**Background**

We build special machines for pump and gearbox assembly lines. Our customers tighten four-bolt covers one bolt at a time, and the covers pull down crooked. They need an air-powered nutrunner head with four spindles that hangs from a hoist and is guided by hand. Their own fitters will look after it.

**Goals**

- Tighten four bolts at once, each to 65 N m with 6.2 bar at the motors. The torque must be settable down to 50 N m for all four together, with a trim for each spindle.
- Run down at 350 rpm or more.
- Engage bolts that start up to 25 mm apart in depth.
- Line up with covers that stand up to 40 degrees out of true, either way.
- Hang within 5 degrees of level, with or without a 0.3 kg socket on each spindle.
- Stop all four spindles when the operator lets go of the start control.
- Let a fitter change one spindle without dismounting the other three.

**Constraints**

- Bolt pattern: four bolts, equally spaced on a 150 mm circle.
- Sockets: 5/8 inch square drive, ISO 1174.
- Access: the bolts lie up to 75 mm deep in an opening 220 mm across, with a flat face round it.
- Supply: lubricated air at 7 bar, by a hose of 19 mm bore; G1/2 at the head. There is no electricity at the station.
- Hoist: the hook takes a long chain link of 16 mm bar.
- Size without hose and hoist parts: at most 700 mm long, 500 mm wide and 450 mm high.
- Mass: at most 40 kg without sockets.
- Volume: 25 heads a year.
- Cost: aim at 12,000 euros to build one head.

## Design

## What four bolts at 65 N m do to the head

All spindles turn the same way, so their reactions add up to 4 × 65 = 260 N m. Nobody can hold that by hand. With the sockets on the bolts, side forces at the sockets hold it: 65 N m / 0.075 m = 870 N each, or 1,560 N with the run-on of a hard joint. The noses and output bearings must carry this.

The hoist load is small: 34 kg and four sockets give 35.2 × 9.81 = 345 N.

On a 150 mm circle neighbouring spindles are 106 mm apart. In-line spindles of 58 mm fit there and leave room for the air valve in the middle.

## Choices that shape the layout

| Question | Chosen | Rejected, and why |
|---|---|---|
| Drive | One air motor per spindle | One motor with a gear splitter: it needs 260 N m, and the first bolt to seat stops the other three |
| Torque control | Motors stall at a set pressure | A shut-off clutch in each spindle: four more mechanisms against the cost aim; only covers that seat hard need it |
| Roll | Plate with a V rim in four wheels | A large slewing bearing: a costly bought part that still needs two machined seats |
| Starting | Small pilot valve in the handle, main valve on the cluster | Full-flow valve in the handle: the 19 mm hose would cross the swivel and the roll joint |
| Hanging point | Row of holes | One fixed hole: it can't correct the balance if the built head or its sockets differ from the estimate |

## A ring to look through, a plate that rolls

An aluminium ring, 350 mm outside and 278 mm inside, hangs from a steel foot and beam. In steel it would weigh 4 kg more, which takes most of the mass reserve and makes the head nose-heavy.

The 270 mm spindle plate rolls behind the ring. The two lower wheels are fixed and carry the weight. The upper two sit on eccentrics of 0.8 mm throw, which take up the play. Screws on the plate meet a stop block after 45 degrees each way. A four-bolt pattern repeats every 90 degrees, so this covers any cover position.

The beam is 20 mm thick, to enter a half-inch shackle's 21 mm jaw. Its nine holes are 24 mm apart. The first is 22.3 mm from the foot, as the shackle's 15 mm eye radius and the 5 mm weld need 20 mm there. With the full 345 N on the last hole, it sees 345 N × 214 mm = 74 N m at the foot, or 14 MPa.

## Getting 65 N m out of a slim body

At 6.2 bar the vane motor's theoretical torque is 0.62 MPa × 70 mm × 3.56 mm × 14.7 mm = 2.3 N m. I count on 1.45 N m after leakage and friction, and on 19,000 rpm free.

The spindle needs a ratio of about 45. One planetary stage with a 10-tooth pinion in a 74-tooth ring gives 8.4, hence only 12 N m. A second stage of 5.625 in the same ring brings the ratio to 47.25. That gives 402 rpm, and 65 N m at 95% efficiency.

The second stage is the hard one: 65 / 5.625 / 3 / 0.0048 m = 800 N a mesh. Its flank pressure is estimated at 1,150 MPa, or 1,540 MPa at 1.8 times the torque, so planets and sun are case-hardened. The ring teeth are broached straight into the gear case.

The output turns in a 6005 ball bearing and an HK 2516 needle bearing. Each nose housing has flats in a reaction bracket, and two M8 screws 76 mm apart hold that to the plate: 65 / 0.076 = 860 N each.

## Sockets that find their own depth

Each socket adapter slides 30 mm in a spline, against a spring of about 20 N rising to 50 N. Plain torsion at its 15.4 mm waist is 91 MPa. With the side load I estimate 230 MPa, and 410 MPa when run-on is added, so the adapter is hardened.

The noses are 34 mm across, so four of them span 184 mm and enter the 220 mm opening. The foot bolts end 118 mm behind the drive tips. With the slides fully back, 88 mm of reach remains.

## Air: one thick hose, two thin tubes

The hose enters on the roll axis, so rolling only twists it. Air goes through the main valve to a manifold and four 9.5 mm tubes. Two 6 mm pilot tubes run to the start handle, with slack for roll and swivel.

The main valve also regulates. Pilot air opens its spool; a spring and the motors' air shut it. The spring's 65 to 77 N on 880 mm² takes off about 0.8 bar, so 7 bar of pilot gives 6.2 bar behind the valve. The needle elbows, tubes and screens take off more before the motors. At full stroke the lip opens π × 16.4 × 3.7 = 190 mm², more than the 154 mm² of the 14 mm airway.

One knob sets all four torques. A needle in each manifold elbow trims one spindle.

## Making 25 heads, and 100 spindles, a year

This volume pays for jigs but not for casting patterns or dies. Pieces come from bar and plate.

| Pieces | Material | Process |
|---|---|---|
| Ring | aluminium 6061-T6 | plasma-cut, turned, drilled in a jig, anodised |
| Foot, beam, tee plate | S355 | cut or sawn, drilled, welded, zinc plated |
| Stop block | S355 | cut from plate, countersunk, zinc plated |
| Regulator holder | stainless 304 | cut from sheet, two tabs bent |
| Spindle plate | C45 | cut, V track turned, four seats bored in one set-up |
| Guide wheels | stainless 420 | turned, hardened, bearing seats ground |
| Bushings, wheel spacers, standoffs, necks | stainless 303 | turned |
| Nose housings, gear cases | 42CrMo4 | turned; ring teeth broached |
| Socket adapters, cylinders | 42CrMo4 | turned, milled, splines hobbed, hardened, ground |
| Output spindles, carriers, planets, suns, rotors | 16MnCr5 | turned, hobbed or broached, case-hardened; bearing and pin seats ground |
| End plates, nose bushes | phosphor bronze | turned |
| Vanes | phenolic laminate | milled |
| Motor housings | aluminium 7075-T6 | turned, drilled, anodised |
| Manifold, valve body, start block | aluminium 6061-T6 | milled |
| Spool, inlet pipe; spool guide | stainless 303; brass | turned |
| Reaction brackets, locknuts, gear caps, collars, swivel housing, start lever | C45 | turned, or cut and milled |

Bearings, pins, screws, seals, fittings, regulator, quick exhaust valve, grips, shackle and link are bought.

## Building it, and changing a spindle

1. Fit the stop block and the two fixed wheels to the ring.
2. Build each spindle; then mount manifold, main valve, spindles, regulator and side handles on the plate.
3. Lay the plate into the fixed wheels and set the eccentric ones to it.
4. Bolt on the welded beam, then the swivel, start handle, tubes and shackle.

To change a spindle, a fitter takes off its feed tube, two bracket screws and front locknut, and draws it out to the rear. For the lower spindle on the regulator's side, the regulator comes off first. The air must be off for this work. The regulator has two M4 screws of its own in the side of the valve body; if it shared those of the air inlet flange, the flange would open under pressure when someone forgets.

## Check against the brief

- **65 N m at 6.2 bar:** missed on a hard joint, up to 65 × 1.8 = 117 N m by estimate; on others to be tested; it rests on the estimated motor torque, and on 6.2 bar reaching the motors.
- **Down to 50 N m, with trim:** missed on a hard joint, about 42 + 52 = 94 N m at 4 bar by estimate, as the rotors slow less than the pressure falls and may still add 65 × 0.8 = 52 N m; on others to be tested; 65 × 4 / 6.2 = 42 N m at 4 bar, without run-on.
- **350 rpm:** to be tested; 402 rpm calculated for 6.2 bar at the motors; the lower speed at the 50 N m setting still has to be worked out.
- **25 mm depth difference:** met, 30 mm.
- **40 degrees of roll:** met, 45 degrees each way.
- **Level within 5 degrees:** to be tested; estimated 2 degrees nose down with sockets and 1 degree up without, from the third hole.
- **Stop on release:** to be tested; release vents the pilot and the main valve shuts.
- **One spindle at a time:** met, as above.
- **Bolt circle, drives, air inlet, hoist link:** met: 150 mm, 5/8 inch, G1/2, 16 mm bar.
- **75 mm deep, 220 mm opening:** met, 88 mm and 184 mm at worst.
- **No electricity:** met.
- **Size:** met, 600 × 435 × 388 mm.
- **Mass:** to be weighed; estimated at 34 kg.
- **12,000 euros:** not costed. Stall control, guide wheels and bar-and-plate parts serve it; the changed start air, and clutches for covers that seat hard, add to the cost.

Trade-offs, all of which need a change:

- On a hard joint the rotors' run-on may add up to four fifths to the full 65 N m, by estimate. Torque must be set on the real joint. Less pressure also slows the run-down, which has only 52 rpm to spare, so covers that seat hard need a shut-off clutch in each spindle after all; its size and cost, and how all four are still set together, have to be worked out.
- Full torque needs the whole 7 bar at the head. Any drop in the supply lowers it, and so does the loss between main valve and motors, as stalled motors still pass air. That loss has to be worked out, and the spool spring made softer to make up for it.
- With only one socket on a bolt, the reaction reaches the operator: up to 65 / 0.128 m = 510 N at one side grip, as the head turns about that bolt and the other hand is on the start lever. The head must not be used that way. The start air must be changed so that the motors get full air only while two opposite sockets sit on bolts, otherwise just enough to turn the sockets onto the heads, and still stop whenever the lever is let go; how, and at what cost, has to be worked out.


To the buyer: the model that follows doesn't have these changes yet. It can't be released until the start air and the spool spring are put right. Do any of your covers seat metal on metal, so that the clutches hold it up too?

design.py (build123d, millimetres) builds the pieces and their assembly, and ends with product, the parts list, where each made piece names the folder of its shop programs. Its other words: bodies: what moves as one, the first standing still; joins: how the copies of a body hold; joints: a tree, each at 0 in the pose drawn; stops: copies that meet at the end of a range; couples: gears, screws, belts and cables; followers: pushed along until they touch; springs: their two ends; cables: drawn only; order: each copy with the way it comes from, and how far; show: about six seconds of the product at work; stands: false if it is held, hung or bolted down; mounted: what a wall, door or bench holds; yearly: how many are made in a year; spec: the ratings, loads, sizes and flows of such a product; drives: what moves each axis; tools: tool points with their payload; tolerances: datums, sizes and fits that matter, by piece. Part 1 of 3:

FILE: design.py
"""Suspended four-spindle pneumatic nutrunner head.

Every piece has its axis along its own z, which points from the square drives to the air inlets; x is across, y is up.
A name that ends in _AT is a station: the distance behind the tips of the square drives.
"""
import math

from build123d import *


# ---------------------------------------------------------------- threads and turned outlines

GAS8, GAS4, GAS2 = 9.73, 13.16, 20.96  # 1/8, 1/4 and 1/2 inch pipe threads, ISO 7-1, with sealant; the fittings' taper studs are drawn parallel
PITCH = {3: 0.5, 4: 0.7, 5: 0.8, 6: 1, 8: 1.25, 10: 1.5, 16: 1, 20: 1, 26: 1, 31: 1, 36: 1, 42: 1, 48: 1, 52: 1,
         GAS8: 0.907, GAS4: 1.337, GAS2: 1.814}
STUD = {5: 4.5, GAS8: 6.5, GAS4: 10, GAS2: 13}  # how far a fitting screws in, made up with a spanner
PIPE_CORE = {GAS4: 11.8, GAS2: 19}  # their tap drills
AIRWAY = 14
CLEAR = {3: 3.4, 4: 4.5, 5: 5.5, 6: 6.6, 8: 9, 10: 10.5, 16: 17.5}
EDGE = 0.5  # lead-in chamfer
RELIEF, PILOT_L, PILOT_PLAY = 2, 3, 0.03  # each thread of the spindle's body has a relief, and a plain pilot that centres it
BUSH_M, NUT_M, CASE_M, CAP_M, NECK_M, MOTOR_M, ROTOR_M, INLET_M = 31, 36, 52, 48, 26, 42, 8, 20  # threads on made pieces; those of the body go in greased
SPANNER_ANGLES, SPANNER_HOLE, SPANNER_DEPTH = (-45, 45), 5, 2.5  # holes for a hook spanner with a pin
SEAL_CORD, SEAL_GAP, SLIDING_GAP = 1.5, 1.2, 1.3  # O-rings: squeezed 20% at rest, 13% where they slide
SEAL_W, SLIDING_W = 2.15, 2  # their grooves' widths


def core(d):
    """The tap drill of a thread."""
    return PIPE_CORE.get(d, round(d - PITCH[d] + 0.01, 1))


def under(d):
    """The relief at the end of an outside thread."""
    return round(d - 1.6 * PITCH[d], 1)


def over(d):
    """The relief at the end of an inside thread."""
    return d + 0.4


def contour(rows, side):
    points, z = [], 0
    for d, to, front, rear in ((*row, 0, 0)[:4] for row in rows):
        d0, d1 = d if isinstance(d, tuple) else (d, d)
        for point in ((d0 + 2 * side * front, z), (d0, z + front), (d1, to - rear), (d1 + 2 * side * rear, to)):
            if not points or math.dist(point, points[-1]) > 1e-6:
                points.append(point)
        z = to
    return points


def shaft(*rows):
    """A stepped outside as (diameter, z) points. A row: diameter (two for a cone), where it ends, front chamfer, rear chamfer."""
    return contour(rows, -1)


def bore(*rows):
    """A stepped inside, from rows as for a shaft; diameter 0 is solid."""
    return contour(rows, 1)


def half_section(outside, inside=None):
    """The sketch that a turned piece is revolved from."""
    inside = inside or [(0, outside[0][1]), (0, outside[-1][1])]
    with BuildSketch(Plane.XZ) as section:
        Polygon(*[(d / 2, z) for d, z in outside + inside[::-1]], align=None)
    return section.sketch


def blended_section(outside, inside, blends):
    """A half section with some outside corners rounded; blends gives the radius at each such (diameter, z)."""
    with BuildSketch(Plane.XZ) as section:
        Polygon(*[(d / 2, z) for d, z in outside + inside[::-1]], align=None)
        for (d, z), radius in blends.items():
            fillet(section.vertices().sort_by_distance((d / 2, z, 0))[0], radius)
    return section.sketch


def tapped(d, depth):
    """A blind tapped hole, drilled three pitches deeper."""
    CounterBoreHole(core(d) / 2, d / 2, depth, depth + 3 * PITCH[d])


def polar(radius, angle):
    return radius * math.cos(math.radians(angle)), radius * math.sin(math.radians(angle))


def hexagon(across, z=0):
    with BuildSketch(Plane.XY.offset(z)) as section:
        RegularPolygon(across / 2, 6, major_radius=False)
    return section.sketch


ON_BASE, UNDER = (Align.CENTER, Align.CENTER, Align.MIN), (Align.CENTER, Align.CENTER, Align.MAX)
UP, DOWN, NEAR, FAR, FRONT = Rot(-90, 0, 0), Rot(90, 0, 0), Rot(0, -90, 0), Rot(0, 90, 0), Rot(180, 0, 0)  # where a turned z points

# ---------------------------------------------------------------- frame

ROLL, ROLL_RANGE = 5, 45

RING_AT, RING_D, RING_BORE, RING_T = 138, 350, 278, 22
RING_OUT, RING_IN = shaft((RING_D, RING_T, 1, 1)), bore((RING_BORE, RING_T, 1, 1))
RING_REAR, AXIS_HEIGHT = RING_AT + RING_T, RING_D / 2

TRACK_R, TRACK_ANGLE, WHEEL_THREAD = 150, 40, 15
WHEEL_ANGLES = [180 + TRACK_ANGLE, -TRACK_ANGLE, 180 - TRACK_ANGLE, TRACK_ANGLE]
WHEEL_SPOTS = [polar(TRACK_R, a) for a in WHEEL_ANGLES]
THROW = 0.8  # the lower wheels are fixed and carry the weight; the upper ones are set to the track on eccentrics
AXLE_SPOTS = WHEEL_SPOTS[:2] + [(x - y * THROW / TRACK_R, y + x * THROW / TRACK_R) for x, y in WHEEL_SPOTS[2:]]
WHEEL_D, WHEEL_W, WHEEL_FLANK, WHEEL_ROOT, WHEEL_RELIEF, WHEEL_BEVEL = 36, 16, 3, 28.4, 1.1, 3.8  # a 90 degree groove, relieved at its root
WHEEL_BEARING = (12, 24, 6)  # 6901-2RS
WHEEL_SEAT, WHEEL_RIB, WHEEL_VEE = WHEEL_BEARING[1] - 0.01, WHEEL_W - 2 * WHEEL_BEARING[2], (WHEEL_W - WHEEL_RELIEF) / 2
WHEEL_OUT = shaft((WHEEL_D, WHEEL_VEE, WHEEL_BEVEL, WHEEL_FLANK), (WHEEL_ROOT, WHEEL_VEE + WHEEL_RELIEF), (WHEEL_D, WHEEL_W, WHEEL_FLANK, WHEEL_BEVEL))
WHEEL_IN = bore((WHEEL_SEAT, WHEEL_BEARING[2], 0.3), (22, WHEEL_BEARING[2] + WHEEL_RIB), (WHEEL_SEAT, WHEEL_W, 0, 0.3))
WHEEL_SPACER_OUT, WHEEL_SPACER_IN = shaft((15, WHEEL_RIB)), bore((WHEEL_BEARING[0] + 0.1, WHEEL_RIB))
BUSHING_D, BUSHING_FOOT, BUSHING_BORE, BUSHING_HEX = 16, 5, 8.1, 18
BUSHING_L = BUSHING_FOOT + WHEEL_W - 0.05
BUSHING_JOURNAL = (WHEEL_BEARING[0] - 0.02, BUSHING_L, 0, 0.3)
BUSHING_OUT, BUSHING_IN = shaft((BUSHING_D, BUSHING_FOOT, EDGE, EDGE), BUSHING_JOURNAL), bore((BUSHING_BORE, BUSHING_L))
ECCENTRIC_OUT = shaft((20.4, BUSHING_FOOT - EDGE, EDGE), (BUSHING_D - 1, BUSHING_FOOT), BUSHING_JOURNAL)
WHEEL_AT = RING_REAR + BUSHING_FOOT

BEAM_Y, BEAM_W, BEAM_H, BEAM_L, BEAM_CORNER = 172, 20, 40, 248, 2
BEAM_HOLE, BEAM_PITCH, BEAM_FIRST, BEAM_HOLES, HUNG_IN = 16.5, 24, 22.3, 9, 3  # from the third hole, hose on, it hangs about 2 degrees nose down with sockets, 1 up without
BEAM_SPOTS = [BEAM_FIRST + k * BEAM_PITCH for k in range(BEAM_HOLES)]
FOOT_T, FOOT_W, FOOT_CROWN, FOOT_SHOULDER = 20, 176, 30, 158
FOOT_TOP, FOOT_HEEL = BEAM_Y + BEAM_H / 2, math.sqrt((RING_BORE / 2) ** 2 - (FOOT_W / 2) ** 2)
FOOT_CORNERS = [(FOOT_W / 2, FOOT_HEEL), (FOOT_W / 2, FOOT_SHOULDER), (FOOT_CROWN / 2, FOOT_TOP),
                (-FOOT_CROWN / 2, FOOT_TOP), (-FOOT_W / 2, FOOT_SHOULDER), (-FOOT_W / 2, FOOT_HEEL)]
FOOT_BOLTS = [(-48, 146), (48, 146)]
BEAM_AT = RING_REAR + FOOT_T
PIN_AT = BEAM_AT + BEAM_SPOTS[HUNG_IN - 1]
TEE_AT, TEE_W, TEE_T = BEAM_AT + BEAM_L, 76, 12

STOP_W, STOP_H, STOP_T, STOP_Y, STOP_CORNER, STOP_THREAD = 80, 55, 6, -132.5, 3, 12
STOP_SCREWS, STOP_SINK = [(-22, -149), (22, -149)], 13.6
STOP_R, STOP_HEAD = 120, 13
STOP_ANGLE = ROLL_RANGE + math.degrees(math.asin((STOP_W + STOP_HEAD) / 2 / STOP_R))
STOP_PINS = [polar(STOP_R, -90 + side * STOP_ANGLE) for side in (-1, 1)]

# Half-inch bolt-type anchor shackle, and the hoist's link
SHACKLE_BAR, SHACKLE_JAW, SHACKLE_EYE, SHACKLE_PIN, SHACKLE_BOW, SHACKLE_CLEAR = 13, 21, 30, 16, 33, 56
SHACKLE_GRIP, SHACKLE_THREAD, COTTER_WIRE, COTTER_HOLE, COTTER_PAST = SHACKLE_JAW + 2 * SHACKLE_BAR, 21, 2.5, 2.8, 14.6
LINK_BAR, LINK_W, LINK_L = 16, 60, 132  # DIN 763
LINK_Y = SHACKLE_CLEAR - LINK_BAR + LINK_W / 2
PITCH_RANGE = round(math.degrees(math.acos((BEAM_H + LINK_W) / 2 / LINK_Y)), 1)

# ---------------------------------------------------------------- spindle plate, side handles

PLATE_AT, PLATE_D, PLATE_T, PLATE_VEE, PLATE_BORE = 167, 270, 12, 5.5, 37
PLATE_OUT = shaft((PLATE_D, PLATE_T, PLATE_VEE, PLATE_VEE))
PLATE_REAR = PLATE_AT + PLATE_T
BOLT_CIRCLE = 150
OFFSET = BOLT_CIRCLE / 2 * math.sin(math.radians(45))
QUARTERS = [0, 90, 180, 270]
SPINDLE_SPOTS = [polar(BOLT_CIRCLE / 2, 135 + q) for q in QUARTERS]

BRACKET_T, BRACKET_D, BRACKET_EAR, BRACKET_SPAN, BRACKET_TURN = 12, 58, 18, 76, 45
BRACKET_WINDOW, BRACKET_CORNER = (44.6, 38), 10
BRACKET_SCREWS = [(x + u, y + v) for (x, y), q in zip(SPINDLE_SPOTS, QUARTERS)
                  for u, v in (polar(side * BRACKET_SPAN / 2, BRACKET_TURN + q) for side in (-1, 1))]

ARM_FACE, ARM_FOOT, ARM_FOOT_H, ARM_T, ARM_H, ARM_REACH, ARM_BLEND = 125, 32, 50, 16, 36, 54, 6.5
ARM_SCREWS = [(24, -15), (24, 15)]
ARM_SPOTS = [(side * (x - ARM_FACE), side * y) for side in (1, -1) for x, y in ARM_SCREWS]
GRIP_D, GRIP_BORE, GRIP_L = 28, 20, 88
BAR_OUT = shaft((GRIP_BORE, GRIP_L, EDGE), (27, GRIP_L + 4, 0, 1))
BAR_M, BAR_THREAD, BAR_WASHER = 10, 25, 2  # a screw from the bracket's inner side holds the bar

# ---------------------------------------------------------------- spindle: sliding output

SQUARE, SQUARE_D, SQUARE_L = 15.8, 20.5, 19  # 5/8 inch square drive, ISO 1174
CROSS_HOLE, CROSS_Z = 4.5, 8  # for the socket's pin and ring, ISO 1174-2
STROKE, SLIDE_D, SLIDE_END, STOP_D, STOP_END = 30, 27, 104, 29.5, 108  # the collar behind the slide stops on the nose bush
SPLINE = dict(module=0.8, teeth=22, shift=0)
SPLINE_D, SPLINE_BORE, SPLINE_ROOT, SPLINE_PLAY, SPLINE_L, SPLINE_FROM = 19.2, 16.25, 19.4, 0.1, 26, 144
OUTPUT_AT, SPRING_SPIGOT = 164, 2
ADAPTER_L, SLIDE_LAND = OUTPUT_AT + SPLINE_L, SLIDE_D - 0.04
WAIST_D, WAIST_FROM, WAIST_TAPER = 15.4, 132, 12  # the hob runs out here: 230 MPa at stall with a deep socket's side load, on 42 HRC
ADAPTER_OUT = shaft((SQUARE_D, SQUARE_L, 2.5), ((SLIDE_D - 4, SLIDE_LAND), SQUARE_L + 2), (SLIDE_LAND, SLIDE_END - RELIEF), (SLIDE_D - 0.6, SLIDE_END),
                    (STOP_D, STOP_END), (SPLINE_D, WAIST_FROM - WAIST_TAPER), ((SPLINE_D, WAIST_D), WAIST_FROM), (WAIST_D, SPLINE_FROM),
                    ((WAIST_D, SPLINE_D), SPLINE_FROM + 4), (SPLINE_D, ADAPTER_L, 0, EDGE))
ADAPTER_BLENDS = {(SPLINE_D, STOP_END): 1, (WAIST_D, WAIST_FROM): 20, (WAIST_D, SPLINE_FROM): 6}
SLIDE_SPRING = dict(wire=1.7, outer=24.6, active_coils=7, free_length=78, fitted_length=OUTPUT_AT + SPRING_SPIGOT - STOP_END)  # 20 to 51 N

NOSE_AT, NOSE_D, NOSE_L, NOSE_BODY, NOSE_FLATS, NOSE_HUB = 84, 34, 137, 58, 37.8, 44
BUSH_D, BUSH_HEAD, BUSH_L, BUSH_SLOT = 32, 8, SLIDE_END - NOSE_AT, (4, 2)  # unscrewed with a face key, it lets adapter and spring out to the front
NUT_AT, NUT_D, NUT_SLOT, NUT_SLOT_DEPTH = 150, 42, 5, 1.5
NEEDLE_AT, NEEDLE = 169, (25, 32, 16)  # HK 2516
BEARING_AT, BEARING = 194, (25, 47, 12)  # 6005
CASE_AT, CASE_PILOT = BEARING_AT + BEARING[2], CASE_M + 0.5
NOSE_THREAD = (NUT_AT - NOSE_AT + 1, PLATE_AT - NOSE_AT - 1.5)
NOSE_HUB_Z, NOSE_SHOULDER = PLATE_REAR - NOSE_AT + 0.5, PLATE_REAR + BRACKET_T - NOSE_AT
NOSE_SEAT, NOSE_SEAT_END = BEARING_AT - NOSE_AT, CASE_AT - NOSE_AT - 0.3
NOSE_OUT = shaft((NOSE_D, NOSE_THREAD[0], 0.3), (NUT_M, NOSE_THREAD[1], 1), (under(NUT_M), NOSE_THREAD[1] + RELIEF),
                 (PLATE_BORE - 0.02, NOSE_HUB_Z, EDGE), (NOSE_HUB, NOSE_SHOULDER, EDGE), (NOSE_BODY, NOSE_L, EDGE, 1))
NOSE_IN = bore((BUSH_D, BUSH_HEAD, 0.3), (BUSH_M, BUSH_L), (over(BUSH_M), BUSH_L + RELIEF), (core(BUSH_M), 60), (26.5, NEEDLE_AT - NOSE_AT),
               (NEEDLE[1] - 0.03, NOSE_SEAT - 5, 0, EDGE), (34, NOSE_SEAT - 0.5), (41, NOSE_SEAT), (BEARING[1], NOSE_SEAT_END, 0, EDGE),
               (over(CASE_M), NOSE_SEAT_END + RELIEF), (CASE_M, NOSE_L - PILOT_L), (CASE_PILOT, NOSE_L, 0, 0.3))
BUSH_OUT = shaft((BUSH_D - PILOT_PLAY, BUSH_HEAD), (under(BUSH_M), BUSH_HEAD + RELIEF), (BUSH_M, BUSH_L, 0, 0.7))  # left-hand thread: the adapter's drag tightens it
BUSH_IN = bore((SLIDE_D + 0.02, BUSH_L, 0.3, 0.2))
NUT_L = PLATE_AT - NUT_AT
NUT_OUT, NUT_IN = shaft((NUT_D, NUT_L, 1, EDGE)), bore((NUT_M, NUT_L))

# ---------------------------------------------------------------- spindle: two planetary stages in one ring, 8.4:1 and 5.625:1

MODULE, SHIFT, BACKLASH, FLOAT = 0.6, 0.4, 0.05, 0.25
PINION, SUN = (dict(module=MODULE, teeth=teeth, shift=SHIFT) for teeth in (10, 16))
INPUT_PLANET, PLANET, ANNULUS = (dict(module=MODULE, teeth=teeth, shift=-SHIFT) for teeth in (32, 29, 74))
INPUT_STAGE, STAGE = (1 + ANNULUS["teeth"] / sun["teeth"] for sun in (PINION, SUN))
THIRDS = [0, 120, 240]
INPUT_SPOTS, PLANET_SPOTS = ([polar(MODULE * (ANNULUS["teeth"] - planet["teeth"]) / 2, a) for a in THIRDS] for planet in (INPUT_PLANET, PLANET))
SUN_D, INPUT_PLANET_D, PLANET_D = (MODULE * (gear["teeth"] + 2 + 2 * gear["shift"]) for gear in (SUN, INPUT_PLANET, PLANET))
PINION_D, ANNULUS_BORE, ANNULUS_ROOT, SUN_SOCKET = 7.5, 43, 45.5, (8.9, 11.6)
SUN_TURN, SUN_LEAD, TOOTH_CASE = 180 / SUN["teeth"], 0.03, 0.2 * MODULE  # the sun's teeth are cut with that slight helix, which its wind-up takes out again

# The output stage carries 800 N a mesh at stall, which is 1150 MPa on the sun's flanks.
INPUT_PLANET_W, PLANET_W, PLANET_HUB = 11, 24, (15, 1)
CUP, CUP_SPOTS = (8, 12, 10), (1, 13)  # HK 0810: two in an output planet, one in an input planet
CUP_SEAT = CUP[1] - 0.02
INPUT_PLANET_OUT, PLANET_OUT = (shaft(PLANET_HUB, (d, w - PLANET_HUB[1], 0.3, 0.3), (PLANET_HUB[0], w))
                                for d, w in ((INPUT_PLANET_D, INPUT_PLANET_W), (PLANET_D, PLANET_W)))
INPUT_PLANET_IN, PLANET_IN = (bore((CUP_SEAT, w, 0.3, 0.3)) for w in (INPUT_PLANET_W, PLANET_W))

# Each cage is one piece, with a window for each planet; a pin is pressed into both its cheeks.
CAGE_D, CAGE_WAY, FRONT_CHEEK, REAR_CHEEK, CAGE_HUB, WINDOW_CORNER = 41, 12.5, 8, 5, (16, 0.5), 3.5
INPUT_WINDOW, WINDOW = (22, INPUT_PLANET_W + 2 * FLOAT), (20, PLANET_W + 2 * FLOAT)
PIN_D, PIN_SEAT, INPUT_PIN_L, PIN_L = CUP[0], 6, 22, 35
PIN_HOLE = PIN_D - 0.02

OUTPUT_FLOOR, OUTPUT_WAY, GREASE_WAY, CLIP_GROOVE, CLIP_T = SPLINE_L + STROKE, 19.8, 5, 23.9, 1.2  # the adapter stops on the floor; DIN 471 groove
OUTPUT_SEAT, OUTPUT_WINDOW, OUTPUT_RACE = BEARING_AT - OUTPUT_AT, OUTPUT_FLOOR + FRONT_CHEEK, NEEDLE[0] - 0.01
OUTPUT_L = OUTPUT_WINDOW + WINDOW[1] + REAR_CHEEK + CAGE_HUB[1]
OUTPUT_OUT = shaft((21, SPRING_SPIGOT), (OUTPUT_RACE, 23, 0.3), (BEARING[0] + 0.01, OUTPUT_SEAT - 1.3), (CLIP_GROOVE, OUTPUT_SEAT),
                   (BEARING[0] + 0.01, OUTPUT_SEAT + BEARING[2]), (31, OUTPUT_FLOOR - 6), ((31, CAGE_D), OUTPUT_FLOOR - 1),
                   (CAGE_D, OUTPUT_L - CAGE_HUB[1], 0, EDGE), (CAGE_HUB[0], OUTPUT_L))
OUTPUT_IN = bore((SPLINE_BORE, SPLINE_L, EDGE), (OUTPUT_WAY, OUTPUT_FLOOR), (GREASE_WAY, OUTPUT_WINDOW), (CAGE_WAY, OUTPUT_L))
THRUST = (12, 26, 1)  # AS 1226, between the two cages
STAGE2_AT = OUTPUT_AT + OUTPUT_WINDOW + FLOAT
CARRIER_AT = OUTPUT_AT + OUTPUT_L + THRUST[2] + FLOAT  # it floats on its meshes, 1 mm clear of the ring's teeth
CARRIER_L = FRONT_CHEEK + INPUT_WINDOW[1] + REAR_CHEEK + CAGE_HUB[1]
STAGE1_AT = CARRIER_AT + FRONT_CHEEK + FLOAT
CARRIER_OUT = shaft((CAGE_D, CARRIER_L - CAGE_HUB[1], EDGE, EDGE), (CAGE_HUB[0], CARRIER_L))
CARRIER_IN = bore((SUN_SOCKET[0], FRONT_CHEEK, 0.3), (CAGE_WAY, CARRIER_L))
SUN_L = CARRIER_AT + FRONT_CHEEK - STAGE2_AT
SUN_OUT = shaft((SUN_D, SUN_L, EDGE, EDGE))

WEAR_AT, WEAR_D, WEAR_BORE, WEAR_T = CARRIER_AT + CARRIER_L + FLOAT, 46.6, 12, 1
CASE_D, CASE_L, CASE_SPIGOT, CASE_TEETH, CAP_PILOT = 54, 92, 16, WEAR_AT - CASE_AT, CAP_M + 0.5
CASE_THREAD, GREASE_Z = CASE_SPIGOT - PILOT_L - 1 - RELIEF, 53  # nipple and spanner holes lie between the stages
CASE_OUT = shaft((CASE_M, CASE_THREAD, 0.7), (under(CASE_M), CASE_THREAD + RELIEF), (CASE_PILOT - PILOT_PLAY, CASE_SPIGOT),
                 (CASE_D, CASE_L, 0.3, EDGE))  # left-hand thread: the ring's reaction tightens it
CASE_IN = bore((ANNULUS_BORE, CASE_TEETH, 0, EDGE), (over(CAP_M), CASE_TEETH + RELIEF), (CAP_M, CASE_L - PILOT_L), (CAP_PILOT, CASE_L, 0, 0.3))
CAP_AT, CAP_RIM, CAP_SPANNER, NECK_PILOT, NECK_SOCKET = WEAR_AT + WEAR_T, 3, [(-19, 0), (19, 0)], 22, 8
CAP_SPIGOT = CASE_AT + CASE_L - CAP_AT
CAP_L, CAP_THREAD = CAP_SPIGOT + CAP_RIM, CAP_SPIGOT - PILOT_L - 0.5 - RELIEF
CAP_OUT = shaft((CAP_M, CAP_THREAD, 0.7), (under(CAP_M), CAP_THREAD + RELIEF), (CAP_PILOT - PILOT_PLAY, CAP_SPIGOT), (CASE_D, CAP_L, EDGE, 2))
CAP_IN = bore((NECK_PILOT, CAP_L - NECK_SOCKET - RELIEF), (over(NECK_M), CAP_L - NECK_SOCKET), (NECK_M, CAP_L))

# ---------------------------------------------------------------- spindle: neck, collar, motor housing

NECK_D, NECK_SHOWS, NECK_SPIGOT, NECK_TIP, SHAFT_WAY = 33, 15, 14.5, 5.5, 14
NECK_FLATS, NECK_FLAT_W, VENT_D = 30, 11, 4  # vents in the flats let out what leaks from the motor, so the gears keep their grease
NECK_AT, NECK_L = CAP_AT + CAP_L - NECK_SPIGOT, NECK_SHOWS + 2 * NECK_SPIGOT
NECK_THREAD = NECK_SPIGOT - RELIEF
NECK_OUT = shaft((NECK_PILOT - PILOT_PLAY, NECK_TIP, EDGE), (NECK_M, NECK_THREAD, 0.7), (under(NECK_M), NECK_SPIGOT), (NECK_D, NECK_L - NECK_SPIGOT, EDGE, EDGE),
                 (under(NECK_M), NECK_L - NECK_THREAD), (NECK_M, NECK_L - NECK_TIP, 0, 0.7), (NECK_PILOT - PILOT_PLAY, NECK_L, 0, EDGE))
NECK_IN = bore((SHAFT_WAY, NECK_L, EDGE, EDGE))
MOTOR_D, END_T, CYLINDER_L = 37, 12, 70
COLLAR_AT, COLLAR_D, COLLAR_L, COLLAR_FLOOR, COLLAR_HEX, COLLAR_HEX_Z = CAP_AT + CAP_L + NECK_SHOWS, 48, 36, 17, 36, (7, 13)
RIBS, RIB_FIRST, RIB_PITCH, RIB_GROOVE, RIB_ROOT = 3, 25, 3, 1.1, 46.4
COLLAR_OUT = shaft((35, COLLAR_HEX_Z[0], EDGE), (41, COLLAR_HEX_Z[1], 1.5), ((41, COLLAR_D), 18),
                   *[row for k in range(RIBS) for row in ((COLLAR_D, RIB_FIRST + k * RIB_PITCH), (RIB_ROOT, RIB_FIRST + k * RIB_PITCH + RIB_GROOVE))],
                   (COLLAR_D, COLLAR_L, 0, EDGE))
COLLAR_IN = bore((NECK_M, NECK_SOCKET), (over(NECK_M), NECK_SOCKET + RELIEF), (NECK_PILOT, COLLAR_FLOOR), (MOTOR_D, COLLAR_FLOOR + PILOT_L, 0, 0.3),
                 (over(MOTOR_M), COLLAR_FLOOR + PILOT_L + RELIEF), (MOTOR_M, COLLAR_L))  # its recess centres the motor's front end plate

MOTOR_AT = COLLAR_AT + COLLAR_FLOOR
HOUSING_AT, HOUSING_D, HOUSING_L, HOUSING_GRIP, HOUSING_FLARE = MOTOR_AT + PILOT_L + 1, 42, 228, 29, 38
HOUSING_WAIST, HOUSING_KNURL, HOUSING_BLEND, HOUSING_SPANNER = (139, 150), (160, 209), 10, 120
HOUSING_FLOOR = MOTOR_AT + 2 * END_T + CYLINDER_L - HOUSING_AT
COVER_AT, COVER_LIP, COVER_L, COVER_BORE = COLLAR_AT + COLLAR_L, 3, 15, 46
HOUSING_SEAT, KNURL_D, PLENUM_D, PLENUM_L = COVER_AT - HOUSING_AT, HOUSING_GRIP + 0.6, 34, 12
FRONT_BEAD, REAR_BEAD, SILENCER_W = (44.5, 2), (43, 1), 8  # the silencer lies between two beads under the cover
SILENCER_Z = HOUSING_SEAT + COVER_LIP + FRONT_BEAD[1]
HOUSING_OUT = shaft((MOTOR_M, HOUSING_SEAT - RELIEF, 0.7), (under(MOTOR_M), HOUSING_SEAT), (HOUSING_D, HOUSING_SEAT + COVER_LIP), (FRONT_BEAD[0], SILENCER_Z),
                    (HOUSING_D, SILENCER_Z + SILENCER_W), (REAR_BEAD[0], SILENCER_Z + SILENCER_W + REAR_BEAD[1]),
                    (HOUSING_D, HOUSING_WAIST[0]), ((HOUSING_D, HOUSING_GRIP), HOUSING_WAIST[1]), (HOUSING_GRIP, HOUSING_KNURL[0]),
                    (KNURL_D, HOUSING_KNURL[1], 0.3), ((KNURL_D, HOUSING_FLARE), HOUSING_L - 4), (HOUSING_FLARE, HOUSING_L, 0, 2))
HOUSING_BLENDS = {corner: HOUSING_BLEND for corner in zip((HOUSING_D, HOUSING_GRIP), HOUSING_WAIST)}
EXHAUST_Z, EXHAUST_HOLE, EXHAUST_HOLES, EXHAUST_RELIEF = SILENCER_Z + 2.5, 4, 12, (16, 68)
INLET_NOSE, INLET_SPIGOT, INLET_L, INLET_HEX, INLET_THREAD = 3, 13, 24, 22, 15
SCREEN_D, SCREEN_L, SCREEN_RIM = 12, 10, (18, 0.5)  # its rim lies between a step in the housing and the adaptor's nose
INLET_AT = HOUSING_AT + HOUSING_L - INLET_SPIGOT
HOUSING_THREAD, MOTOR_SEAL_Z, SCREEN_Z = (HOUSING_L - INLET_SPIGOT + 1, HOUSING_L - SEAL_W), HOUSING_FLOOR - 7, HOUSING_L - INLET_SPIGOT - SCREEN_RIM[1] - 0.1
HOUSING_IN = bore((MOTOR_D, EXHAUST_RELIEF[0], EDGE), ((MOTOR_D, 39), EXHAUST_RELIEF[0] + 3), (39, EXHAUST_RELIEF[1]), ((39, MOTOR_D), EXHAUST_RELIEF[1] + 3),
                  (MOTOR_D, MOTOR_SEAL_Z), (MOTOR_D + 2 * SEAL_GAP, MOTOR_SEAL_Z + SEAL_W), (MOTOR_D, HOUSING_FLOOR),
                  (PLENUM_D, HOUSING_FLOOR + PLENUM_L), (AIRWAY, SCREEN_Z), (core(INLET_M), HOUSING_THREAD[0]),
                  (INLET_M, HOUSING_THREAD[1]), (under(INLET_M) + 2 * SEAL_GAP, HOUSING_L, 0, 0.3))
COVER_OUT = shaft((COLLAR_D, COVER_L, 0.3, 0.3))
COVER_IN = bore((HOUSING_D + 0.1, COVER_LIP - 0.3, 0.3), (COVER_BORE, COVER_L))  # its lip has play, so the collar clamps the motor
INLET_OUT = shaft((SCREEN_RIM[0], INLET_NOSE, 0.3), (INLET_M, INLET_SPIGOT - SEAL_W, 1), (under(INLET_M), INLET_SPIGOT), (25, INLET_L, 1, 1.5))
INLET_IN = bore((core(GAS4), INLET_L - INLET_THREAD), (GAS4, INLET_L))  # deep enough for a further turn to aim the elbow

# ---------------------------------------------------------------- spindle: five-vane air motor

CYLINDER_AT, CYLINDER_BORE, ECCENTRIC = MOTOR_AT + END_T, 29.5, 1.75
MOTOR_LAND = MOTOR_D - 0.01  # a close sliding fit: the housing's bore centres the end plates, and so the rotor, on the cylinder
CYLINDER_OUT = shaft((MOTOR_LAND, CYLINDER_L, 0.3, 0.3))
PORT_ANGLES, PORT_D, SCALLOP_D, SCALLOP_L = (132, 160), 5, 6, 18
PORT_SPOTS, SCALLOP_SPOTS = ([polar(radius, a) for a in PORT_ANGLES] for radius in (14.6, 14))
KIDNEY_R, KIDNEY_W, KIDNEY_DEPTH = 9.5, 3, 1.5
KIDNEY_ANGLES = (85, 165)  # wider than the vanes' pitch, so that one is always fed
KIDNEY_SPOT = polar(KIDNEY_R, PORT_ANGLES[0])
SLOT_SPOTS, SLOT_W, SLOT_FLOOR = [22, 35, 48], 5, -10
DOWEL_SPOT, DOWEL_D, DOWEL_WAY, DOWEL_L, DOWEL_SEAT = polar(15.8, 205), 3, 3.4, 12, 7
ROTOR_BEARING, WEB, END_PLAY = (10, 22, 6), 3, 0.05  # 6900
END_OUT = shaft((MOTOR_LAND, END_T, 0.3, 0.3))
END_SEAT = ROTOR_BEARING[1] - 0.01
FRONT_END_IN = bore((END_SEAT, END_T - WEB, EDGE), (15, END_T - WEB + 0.5), (10.2, END_T))
REAR_END_IN = bore((14, WEB), (END_SEAT, END_T, 0, EDGE))
REAR_END_AT = CYLINDER_AT + CYLINDER_L
SPACER_L = WEB + END_PLAY  # lapped to suit its end plate, which sets the play
SPACER_OUT, SPACER_IN = shaft((13.6, SPACER_L)), bore((10.05, SPACER_L, 0.3))
ROTOR_GAP = 0.06  # at the seal line
ROTOR_D, ROTOR_L = CYLINDER_BORE - 2 * (ECCENTRIC + ROTOR_GAP), 168
ROTOR_BODY = (CYLINDER_AT + END_PLAY - STAGE1_AT, REAR_END_AT - END_PLAY - STAGE1_AT)
ROTOR_NUT_Z = ROTOR_BODY[1] + 2 * SPACER_L + ROTOR_BEARING[2]
ROTOR_OUT = shaft((PINION_D, INPUT_PLANET_W, 0.3), (4.9, INPUT_PLANET_W + 10), (9.5, 65, EDGE), ((9.5, ROTOR_BEARING[0] + 0.01), 66),
                  (ROTOR_BEARING[0] + 0.01, ROTOR_BODY[0]), (ROTOR_D, ROTOR_BODY[1]),
                  (ROTOR_BEARING[0] + 0.01, ROTOR_NUT_Z - RELIEF), (under(ROTOR_M), ROTOR_NUT_Z), (ROTOR_M, ROTOR_L, 0, 0.7))
VANE_ANGLES, VANE_SLOT, VANE_FLOOR = [72 * k for k in range(5)], 2, 5.3
VANE_T, VANE_H, VANE_L, VANE_HEEL = 1.9, 7.4, CYLINDER_L - 0.2, (4, 10)
VANE_CORNERS = [(0, 0), (0, VANE_L), (VANE_HEEL[0] - VANE_H, VANE_L), (-VANE_H, VANE_L - VANE_HEEL[1]), (-VANE_H, VANE_HEEL[1]), (VANE_HEEL[0] - VANE_H, 0)]


def vane_tip(angle):
    """How far from the rotor's axis a vane at this angle meets the cylinder."""
    along, across = polar(ECCENTRIC, angle)
    return along + math.sqrt((CYLINDER_BORE / 2) ** 2 - (abs(across) + VANE_T / 2) ** 2) - 0.01


# ---------------------------------------------------------------- manifold and main valve

MANIFOLD_AT, MANIFOLD_W, MANIFOLD_L, OUTLET_Z, OUTLET_THREAD = 215, 42, 45, 20, 15  # the outlets are tapped through into the gallery
PIPE_THREAD, PIPE_DEPTH, GALLERY_FLOOR = 18, 21, 12
STANDOFF_SPOTS = [(x, y) for x in (-14, 14) for y in (-14, 14)]
STANDOFF_L, STANDOFF_STUD, STANDOFF_THREAD, STANDOFF_HEX = MANIFOLD_AT - PLATE_REAR, 10, 12, 10
STANDOFF_OUT = shaft((11.4, STANDOFF_L, 0.7, 0.7), (under(6), STANDOFF_L + RELIEF), (6, STANDOFF_L + STANDOFF_STUD, 0, 0.7))

VALVE_AT, VALVE_W, VALVE_H, VALVE_L, VALVE_CORNER, VALVE_BOSS = 285, 56, 76, 60, 2, (30, 10)
VALVE_HOLES, VALVE_HOLE = [(-26, 8), (-26, 52)], 5.5
NIPPLE_GAP = VALVE_AT - VALVE_BOSS[1] - MANIFOLD_AT - MANIFOLD_L

# The main valve starts, stops and regulates. Its spool is a tube whose lip shuts on a rubber pad, so the supply has no face to push on.
# Pilot air behind the piston opens it; the spring (65 to 77 N) and the motors' air shut it. The motors get the pilot's pressure less 0.8 bar
VALVE_WALL, PISTON_D, PILOT_PORT_Z, GUIDE_Z, GUIDE_D, GUIDE_T, SEAT_Z = 15, 38, 34.5, 38, 42, 6, 48
SPOOL_D, SPOOL_STROKE, SPOOL_BITE, SPOOL_POCKET, SPOOL_SEAL_Z, GUIDE_SEAL_Z = 18, 4, 0.3, 15, 4, 2
SPOOL_HUB, SPOOL_OVERRUN = 24, 0.2  # when the motors' air drives it shut, its hub lands on the guide and spares the pad
SPOOL_Z, SPOOL_LAND, PISTON_LAND, GUIDE_LAND = VALVE_WALL + SPOOL_STROKE, SPOOL_D - 0.05, PISTON_D - 0.1, GUIDE_D - 0.08
SPOOL_L, GUIDE_L, FLANGE_SEAT = SEAT_Z + SPOOL_BITE - SPOOL_Z, VALVE_L - GUIDE_Z - 0.1, GUIDE_D + 2 * SEAL_CORD
SPOOL_OUT = shaft((PISTON_LAND, SPOOL_SEAL_Z, EDGE), (PISTON_D - 2 * SLIDING_GAP, SPOOL_SEAL_Z + SLIDING_W), (PISTON_LAND, 12), (35, SPOOL_POCKET + 2.5),
                  (SPOOL_HUB, GUIDE_Z - SPOOL_Z - SPOOL_OVERRUN), (SPOOL_LAND, SPOOL_L, 0, 0.3))
SPOOL_IN = bore((29, SPOOL_POCKET, EDGE), (AIRWAY, SPOOL_L - 2), ((AIRWAY, 16.4), SPOOL_L))
GUIDE_OUT = shaft((GUIDE_LAND, GUIDE_SEAL_Z, 0.3), (GUIDE_D - 2 * SEAL_GAP, GUIDE_SEAL_Z + SEAL_W), (GUIDE_LAND, GUIDE_L - 4), (GUIDE_D - 1, GUIDE_L))
GUIDE_IN = bore((SPOOL_D, GUIDE_SEAL_Z, 0.3), (SPOOL_LAND + 2 * SLIDING_GAP, GUIDE_SEAL_Z + SLIDING_W), (SPOOL_D, GUIDE_T), (36, GUIDE_L))
SPOOL_SPRING = dict(wire=2, outer=28, active_coils=3, free_length=40, fitted_length=SPOOL_STROKE + SPOOL_POCKET)
PAD_D, PAD_T, SIGNAL_THREAD = 21, 2, 6  # M5 signal ports

PIPE_AT, PIPE_D, PIPE_L, PIPE_HEX, PIPE_HEX_Z, PIPE_TAP_Z = VALVE_AT + SEAT_Z, 24, 96, 28, 64, 70
PIPE_NOSE, PIPE_FLOOR, PIPE_PORT, PIPE_PORT_Z = VALVE_L - SEAT_Z, PAD_T + 2, 7, 7.75  # the nose carries the pad, and four ports lead round it
FLANGE_W, FLANGE_D, FLANGE_T, FLANGE_THREAD = 50, 59, 4, 11
FLANGE_SCREWS = [(x, y) for x in (-18, 18) for y in (-18, 18)]
PIPE_OUT = shaft((PIPE_D, PIPE_NOSE, EDGE), (FLANGE_D, PIPE_NOSE + FLANGE_T), (PIPE_D, PIPE_HEX_Z), (31.8, PIPE_L, 2, 2))
BARB_AT, BARB_HEX, HOSE_D, HOSE_BORE, HOSE_END_L = PIPE_AT + PIPE_L, 11, 27, 19, 28
CLAMP_SPOTS, CLAMP_W = [8, 15], 4

REGULATOR_SPOT, REGULATOR_W, REGULATOR_L, REGULATOR_PORTS = (-44, -5), 24, 30, (13, 23)
HOLDER_AT, HOLDER_T, HOLDER_CORNER, HOLDER_BORE = VALVE_AT + VALVE_L + FLANGE_T, 3, 3, 16.5
HOLDER_CORNERS = [(-VALVE_W / 2, -26), (-VALVE_W / 2, 18), (-36, 18), (-42, 12), (-60, 12), (-60, -26)]
HOLDER_SCREWS, HOLDER_THREAD, HOLDER_TAB = [(-21, 43), (13, 43)], 6, (10, 26)  # two bent tabs hold it to the valve body's near side, clear of the flange
REGULATOR_AT = HOLDER_AT + HOLDER_T
FEED_TUBE, PILOT_TUBE, FEED_REACH, STREET_SIZE, STREET_RISE, STREET_REACH = 9.5, 6, 25, 17, 11, 14
INLET_RISE, OUTLET_RISE, PILOT_RISE, PILOT_REACH, STRAIGHT_L = 18.5, OFFSET - MANIFOLD_W / 2, 9, 16, 18
TRIM_Z, TRIM_STEM, TRIM_GLAND = OUTLET_RISE + 7, 4, 3  # the needle of each outlet elbow

# ---------------------------------------------------------------- swivel and start handle

SWIVEL_AT, SWIVEL_D, SWIVEL_T, SWIVEL_R, SWIVEL_RECESS = TEE_AT + TEE_T, 82, 20, 27, 9.5
SWIVEL_SPOTS = [polar(SWIVEL_R, q) for q in QUARTERS]
JOURNAL_D, LINER_D, LINER_FLANGE, LINER_L = 20, 24, 1, 11
SWIVEL_OUT, SWIVEL_IN = shaft((SWIVEL_D, SWIVEL_T, EDGE, 1)), bore((38, SWIVEL_RECESS, EDGE), (LINER_D, SWIVEL_T, 0, EDGE))
LINER_OUT, LINER_IN = shaft((LINER_D + 0.04, LINER_L - LINER_FLANGE, EDGE), (30, LINER_L)), bore((JOURNAL_D, LINER_L, 0, EDGE))
FRICTION_D, FRICTION_BORE, FRICTION_T, RETAINER_T = 37, 20.4, 1, 2.5
WAVE_BORE, WAVE_T, WAVE_GAP, WAVE_SQUEEZE = 29, 0.45, 2, 0.2
SHANK_AT = SWIVEL_AT + SWIVEL_RECESS - FRICTION_T - WAVE_GAP
JOURNAL_L = SWIVEL_AT + SWIVEL_T + LINER_FLANGE - SHANK_AT
SUPPLY_END, BLOCK_HEAD = 58, 8
SHANK_W, SHANK_SHOWS, TONGUE_L, TONGUE_FACE, SHANK_THREAD = 30, 20, 42, 8, 12
BLOCK_AT, BLOCK_W, BLOCK_L = SHANK_AT + JOURNAL_L + SHANK_SHOWS, 32, 110
SHANK_OUT, SHANK_CORNER = shaft((JOURNAL_D - 0.08, JOURNAL_L, EDGE)), SHANK_W / math.sqrt(2)
SWIVEL_RANGE = 45 - math.degrees(math.acos((SWIVEL_R ** 2 + SHANK_CORNER ** 2 - (STOP_HEAD / 2) ** 2) / (2 * SWIVEL_R * SHANK_CORNER)))  # a corner meets a screw's head
BLOCK_SCREWS, BLOCK_SINK = [(y, z) for y in (-10, 10) for z in (9, 35)], 5.5
SUPPLY_Z, SIGNAL_Z, STEM_Z = 18.5, 90, 63
SUPPLY_Y, SIGNAL_Y, SEAT_Y, CHAMBER_D, CHAMBER_SEAL, PLUG_DEPTH = -2, 8.5, 3, 14, 17, 11
END_CAP_T, END_CAP_SCREWS, SMALL_THREAD, CAP_SINK, SMALL_HEAD = 9, [(-9, -8), (9, -8)], 7, 4, 6
SPRING_CAP, SPRING_CAP_SCREWS, SPRING_POCKET = (28, 15, 26), [(-10, -9), (10, 9)], (9, 6)
TIE_HOLE, TIE_SPOT, TIE_DEPTH = 4, (-9, 8.5), 8
FORK_Z, FORK_L, FORK_W, FORK_H, FORK_BACK, FORK_GAP, FORK_CORNER = 38, 29, 18, 7, 7, 10.2, 2
FORK_SCREWS, FORK_THREAD = [(-5, 3.5), (5, 3.5)], 6
PIVOT_Y, PIVOT_Z, PIVOT_D, LEVER_W, LEVER_L, LEVER_PAD, LEVER_BLADE = 4, 51, 3, 10, 38, -1.5, 1.2
LEVER_HEEL, LEVER_SOLE, LEVER_BACK, LEVER_EYE = -4, 0.15 - PIVOT_Y, 3.5, PIVOT_D + 0.2
LEVER_CORNERS = [(LEVER_SOLE, LEVER_HEEL), (LEVER_SOLE, -2), (LEVER_PAD, 8), (LEVER_PAD, 15), (LEVER_BLADE, 21), (LEVER_BLADE, LEVER_L),
                 (LEVER_BACK, LEVER_L), (LEVER_BACK, LEVER_HEEL)]
LEVER_FREE, LEVER_RANGE = (round(math.degrees(math.asin(PIVOT_Y / math.hypot(z, y)) + math.atan2(y, z)), 1)  # the free play lets the valve seat
                           for y, z in ((LEVER_SOLE, -LEVER_HEEL), (LEVER_BLADE, LEVER_L)))
STEM_D, STEM_SPIGOT, STEM_HEAD, STEM_SEAT, STEM_COLLAR, STEM_WAIST = 6, 4, 7, 8.7, 5.8, (9.3, 15.5)
STEM_Y = SEAT_Y - STEM_SEAT
STEM_L = BLOCK_W / 2 + PIVOT_Y + LEVER_PAD - STEM_Y
STEM_OUT = shaft((6, STEM_SPIGOT, EDGE), (11, STEM_HEAD), (5.1, STEM_SEAT), (STEM_COLLAR, STEM_WAIST[0]), (3.8, STEM_WAIST[1]), (STEM_D - 0.03, STEM_L, 0, 1))  # a collar keeps the seat seal on
VENT_FLAT, VENT_L, VENT_END = 2.2, 8, BLOCK_W / 2 + 0.6 - STEM_Y  # the flat vents the signal until the stem is pressed
STEM_SPRING = dict(wire=0.7, outer=8, active_coils=7, free_length=26, fitted_length=STEM_Y + STEM_SPIGOT + BLOCK_W / 2 + SPRING_POCKET[1])


# ================================================================ teeth

def flanks(module, teeth, shift, backlash, root, tip, steps=3, turn=0):
    """For each tooth of a 20 degree involute wheel: its two flanks as points, root to tip and tip to root."""
    angle, radius = math.radians(20), module * teeth / 2
    base = radius * math.cos(angle)
    involute = lambda a: math.tan(a) - a
    thickness = module * (math.pi / 2 + 2 * shift * math.tan(angle)) - backlash
    half = lambda r: math.degrees(thickness / (2 * radius) + involute(angle) - involute(math.acos(min(1, base / r))))
    radii = [root / 2 + (tip - root) / 2 * k / (steps - 1) for k in range(steps)]
    middles = [turn + 360 * k / teeth for k in range(teeth)]
    return [([polar(r, middle - half(r)) for r in radii], [polar(r, middle + half(r)) for r in radii[::-1]]) for middle in middles]


def toothed(teeth, z=0):
    """The sketch of a wheel, or of the hole that a broach leaves."""
    with BuildSketch(Plane.XY.offset(z)) as section:
        with BuildLine():
            for (rising, falling), (following, _) in zip(teeth, teeth[1:] + teeth[:1]):
                ThreePointArc(*rising)
                Line(rising[-1], falling[0])
                ThreePointArc(*falling)
                Line(falling[-1], following[0])
        make_face()
    return section.sketch


def tooth_gaps(gear, blank, z=0):
    """The sketch of what the hob takes away from a blank of this diameter."""
    root = gear["module"] * (gear["teeth"] + 2 * gear["shift"] - 2.5)
    wheel = toothed(flanks(**gear, backlash=BACKLASH, root=root, tip=blank + 0.1))
    with BuildSketch(Plane.XY.offset(z)) as section:
        Circle(blank / 2 + 1)
        add(wheel, mode=Mode.SUBTRACT)
    return section.sketch


def broached(gear, minor, major, play=BACKLASH, **more):
    """The gaps of an inside wheel or spline."""
    return flanks(**gear, backlash=-play, root=minor - 0.1, tip=major, **more)


def planet_window(size, z, angle=0):
    """The sketch of a window in a cage, on a plane through the axis."""
    with BuildSketch(Plane.YZ.rotated((0, 0, angle))) as section:
        with Locations((0, z)):
            RectangleRounded(*size, WINDOW_CORNER, align=(Align.CENTER, Align.MIN))
    return section.sketch


def turned(outside, inside=None):
    with BuildPart() as piece:
        revolve(half_section(outside, inside), Axis.Z)
    return piece.part


def washer(inner, outer, length):
    with BuildPart() as piece:
        with BuildSketch():
            Circle(outer / 2)
            Circle(inner / 2, mode=Mode.SUBTRACT)
        extrude(amount=length)
    return piece.part


def coil(wire, outer, fitted_length, **_):
    return washer(outer - 2 * wire, outer, fitted_length)


# ================================================================ frame

def make_ring():
    with BuildPart() as ring:
        revolve(half_section(RING_OUT, RING_IN), Axis.Z)
        with Locations(Plane.XY.offset(RING_T)):
            with Locations(*AXLE_SPOTS):
                tapped(8, WHEEL_THREAD)
            with Locations(*STOP_SCREWS):
                tapped(6, STOP_THREAD)
            with Locations(*FOOT_BOLTS):
                Hole(CLEAR[16] / 2)
    return ring.part


def make_foot():
    with BuildPart() as foot:
        with BuildSketch():
            with BuildLine():
                Polyline(*FOOT_CORNERS)
                ThreePointArc(FOOT_CORNERS[-1], (0, RING_BORE / 2), FOOT_CORNERS[0])
            make_face()
        extrude(amount=FOOT_T, dir=(0, 0, 1))
        with Locations(*FOOT_BOLTS):
            Hole(CLEAR[16] / 2)
    return foot.part


def make_beam():
    with BuildPart() as beam:
        with BuildSketch():
            RectangleRounded(BEAM_W, BEAM_H, BEAM_CORNER)
        extrude(amount=BEAM_L)
        for side, facing in ((-1, NEAR), (1, FAR)):
            with Locations(*[Pos(side * BEAM_W / 2, 0, z) * facing for z in BEAM_SPOTS]):
                CounterSinkHole(BEAM_HOLE / 2, BEAM_HOLE / 2 + EDGE, counter_sink_angle=90)
    return beam.part


def make_tee_plate():
    with BuildPart() as plate:
        Box(TEE_W, BEAM_H, TEE_T, align=ON_BASE)
        with Locations(*SWIVEL_SPOTS[::2]):
            Hole(8 / 2)
    return plate.part


def make_stop_block():
    with BuildPart() as block:
        with BuildSketch():
            RectangleRounded(STOP_W, STOP_H, STOP_CORNER)
        extrude(amount=STOP_T)
        with Locations(*[(x, y - STOP_Y, STOP_T) for x, y in STOP_SCREWS]):
            CounterSinkHole(CLEAR[6] / 2, STOP_SINK / 2, counter_sink_angle=90)
    return block.part


def make_guide_wheel():
    return turned(WHEEL_OUT, WHEEL_IN)


def make_wheel_spacer():
    return turned(WHEEL_SPACER_OUT, WHEEL_SPACER_IN)


def make_wheel_bushing():
    return turned(BUSHING_OUT, BUSHING_IN)


def make_eccentric_bushing():
    with BuildPart() as bushing:
        revolve(half_section(ECCENTRIC_OUT), Axis.Z)
        extrude(hexagon(BUSHING_HEX), BUSHING_L, mode=Mode.INTERSECT)
        with Locations((THROW, 0)):
            Hole(BUSHING_BORE / 2)
    return bushing.part


def make_spindle_plate():
    with BuildPart() as plate:
        revolve(half_section(PLATE_OUT), Axis.Z)
        with Locations(Plane.XY.offset(PLATE_T)):
            with Locations(*SPINDLE_SPOTS):
                CounterSinkHole(PLATE_BORE / 2, PLATE_BORE / 2 + EDGE, counter_sink_angle=90)
            with Locations(*BRACKET_SCREWS, *ARM_SPOTS, *STOP_PINS):
                Hole(8 / 2)
            with Locations(*STANDOFF_SPOTS):
                Hole(CLEAR[6] / 2)
    return plate.part

def make_handle_bracket():
    with BuildPart() as bracket:
        with BuildSketch(Plane.YZ) as side:
            Rectangle(ARM_FOOT_H, ARM_FOOT, align=(Align.CENTER, Align.MIN))
            Rectangle(ARM_H, ARM_REACH, align=(Align.CENTER, Align.MIN))
            with Locations((0, ARM_REACH)):
                Circle(ARM_H / 2)
            fillet([v for v in side.vertices() if math.dist((abs(v.X), v.Y), (ARM_H / 2, ARM_FOOT)) < 1e-6], ARM_BLEND)
        extrude(amount=ARM_FOOT)
        with Locations((ARM_T, 0, ARM_FOOT)):
            Box(ARM_FOOT, ARM_FOOT_H, ARM_REACH, align=(Align.MIN, Align.CENTER, Align.MIN), mode=Mode.SUBTRACT)
        with Locations(Pos(0, 0, ARM_REACH) * NEAR):
            Hole(CLEAR[BAR_M] / 2)
        with Locations(*ARM_SCREWS):
            Hole(CLEAR[8] / 2)
    return bracket.part


def make_handle_bar():
    with BuildPart() as bar:
        revolve(half_section(BAR_OUT), Axis.Z)
        with Locations(FRONT):
            tapped(BAR_M, BAR_THREAD)
    return bar.part


# ================================================================ spindle

def adapter_section():
    return blended_section(ADAPTER_OUT, bore((0, ADAPTER_L)), ADAPTER_BLENDS)


def make_socket_adapter():
    with BuildPart() as adapter:
        revolve(adapter_section(), Axis.Z)
        with BuildSketch():
            Circle(SLIDE_D / 2)
            Rectangle(SQUARE, SQUARE, mode=Mode.SUBTRACT)
        extrude(amount=SQUARE_L, mode=Mode.SUBTRACT)
        extrude(tooth_gaps(SPLINE, SPLINE_D, SPLINE_FROM), ADAPTER_L - SPLINE_FROM, dir=(0, 0, 1), mode=Mode.SUBTRACT)
        with Locations(Pos(0, 0, CROSS_Z) * FAR):
            Hole(CROSS_HOLE / 2)
    return adapter.part


def make_slide_spring():
    return coil(**SLIDE_SPRING)


def make_nose_housing():
    with BuildPart() as nose:
        revolve(half_section(NOSE_OUT, NOSE_IN), Axis.Z)
        with BuildSketch(Plane.XY.offset(NOSE_HUB_Z)):
            Circle(NOSE_BODY / 2)
            Rectangle(NOSE_BODY + 2, NOSE_FLATS, mode=Mode.SUBTRACT)
        extrude(amount=NOSE_SHOULDER - NOSE_HUB_Z, mode=Mode.SUBTRACT)  # the flats that take the reaction
    return nose.part


def make_nose_bush():
    with BuildPart() as bush:
        revolve(half_section(BUSH_OUT, BUSH_IN), Axis.Z)
        Box(NOSE_D, *BUSH_SLOT, align=ON_BASE, mode=Mode.SUBTRACT)
    return bush.part


def make_locknut():
    with BuildPart() as nut:
        revolve(half_section(NUT_OUT, NUT_IN), Axis.Z)
        with BuildSketch():
            with PolarLocations(NUT_D / 2, 2, 90):
                Rectangle(2 * NUT_SLOT_DEPTH, NUT_SLOT)  # for a hook spanner
        extrude(amount=NUT_L, mode=Mode.SUBTRACT)
    return nut.part


def bracket_flank():
    """Where the bracket's straight side leaves its hub, and where it meets an ear."""
    angle = math.degrees(math.acos((BRACKET_D - BRACKET_EAR) / BRACKET_SPAN))
    x, y = polar(BRACKET_EAR / 2, angle)
    return polar(BRACKET_D / 2, angle), (BRACKET_SPAN / 2 + x, y)


def make_reaction_bracket():
    (hub_x, hub_y), (ear_x, ear_y) = bracket_flank()
    with BuildPart() as bracket:
        with BuildSketch():
            with BuildLine():
                for s in (1, -1):
                    ThreePointArc((s * ear_x, -s * ear_y), (s * (BRACKET_SPAN + BRACKET_EAR) / 2, 0), (s * ear_x, s * ear_y))
                    Line((s * ear_x, s * ear_y), (s * hub_x, s * hub_y))
                    ThreePointArc((s * hub_x, s * hub_y), (0, s * BRACKET_D / 2), (-s * hub_x, s * hub_y))
                    Line((-s * hub_x, s * hub_y), (-s * ear_x, s * ear_y))
            make_face()
            RectangleRounded(*BRACKET_WINDOW, BRACKET_CORNER, mode=Mode.SUBTRACT)
        extrude(amount=BRACKET_T, dir=(0, 0, 1))
        chamfer(bracket.faces().sort_by(Axis.Z)[-1].inner_wires()[0].edges(), EDGE)  # leads the flats in
        with GridLocations(BRACKET_SPAN, 0, 2, 1):
            Hole(CLEAR[8] / 2)
    return bracket.part


def make_output_spindle():
    with BuildPart() as spindle:
        revolve(half_section(OUTPUT_OUT, OUTPUT_IN), Axis.Z)
        extrude(toothed(broached(SPLINE, SPLINE_BORE, SPLINE_ROOT, SPLINE_PLAY)), SPLINE_L, dir=(0, 0, 1), mode=Mode.SUBTRACT)
        with Locations(*[(x, y, OUTPUT_L - CAGE_HUB[1]) for x, y in PLANET_SPOTS]):
            CounterSinkHole(PIN_HOLE / 2, PIN_D / 2 + 0.3, REAR_CHEEK + WINDOW[1] + PIN_SEAT, 90)
        for angle in THIRDS:
            extrude(planet_window(WINDOW, OUTPUT_WINDOW, angle), CAGE_D, mode=Mode.SUBTRACT)
    return spindle.part


def make_planet():
    with BuildPart() as planet:
        revolve(half_section(PLANET_OUT, PLANET_IN), Axis.Z)
        extrude(tooth_gaps(PLANET, PLANET_D), PLANET_W, dir=(0, 0, 1), mode=Mode.SUBTRACT)
    return planet.part


def make_input_planet():
    with BuildPart() as planet:
        revolve(half_section(INPUT_PLANET_OUT, INPUT_PLANET_IN), Axis.Z)
        extrude(tooth_gaps(INPUT_PLANET, INPUT_PLANET_D), INPUT_PLANET_W, dir=(0, 0, 1), mode=Mode.SUBTRACT)
    return planet.part


def make_sun():
    with BuildPart() as sun:
        revolve(half_section(SUN_OUT), Axis.Z)
        extrude(tooth_gaps(SUN, SUN_D), SUN_L, dir=(0, 0, 1), mode=Mode.SUBTRACT)
    return sun.part


def make_carrier():
    with BuildPart() as carrier:
        revolve(half_section(CARRIER_OUT, CARRIER_IN), Axis.Z)
        extrude(toothed(broached(SUN, *SUN_SOCKET, turn=SUN_TURN)), FRONT_CHEEK, dir=(0, 0, 1), mode=Mode.SUBTRACT)
        with Locations(*[(x, y, CARRIER_L - CAGE_HUB[1]) for x, y in INPUT_SPOTS]):
            CounterSinkHole(PIN_HOLE / 2, PIN_D / 2 + 0.3, REAR_CHEEK + INPUT_WINDOW[1] + PIN_SEAT, 90)
        for angle in THIRDS:
            extrude(planet_window(INPUT_WINDOW, FRONT_CHEEK, angle), CAGE_D, mode=Mode.SUBTRACT)
    return carrier.part


def make_gear_case():
    with BuildPart() as case:
        revolve(half_section(CASE_OUT, CASE_IN), Axis.Z)
        with Locations(Pos(CASE_D / 2, 0, GREASE_Z) * FAR):
            Hole(6 / 2, CASE_D / 2)
        with Locations(*[Rot(0, 0, a) * Pos(CASE_D / 2, 0, GREASE_Z) * FAR for a in SPANNER_ANGLES]):
            Hole(SPANNER_HOLE / 2, SPANNER_DEPTH)
        extrude(toothed(broached(ANNULUS, ANNULUS_BORE, ANNULUS_ROOT)), CASE_TEETH, dir=(0, 0, 1), mode=Mode.SUBTRACT)
    return case.part


def make_wear_washer():
    return washer(WEAR_BORE, WEAR_D, WEAR_T)


def make_gear_cap():
    with BuildPart() as cap:
        revolve(half_section(CAP_OUT, CAP_IN), Axis.Z)
        with Locations(*[(x, y, CAP_L) for x, y in CAP_SPANNER]):
            Hole(SPANNER_HOLE / 2, SPANNER_DEPTH)
    return cap.part
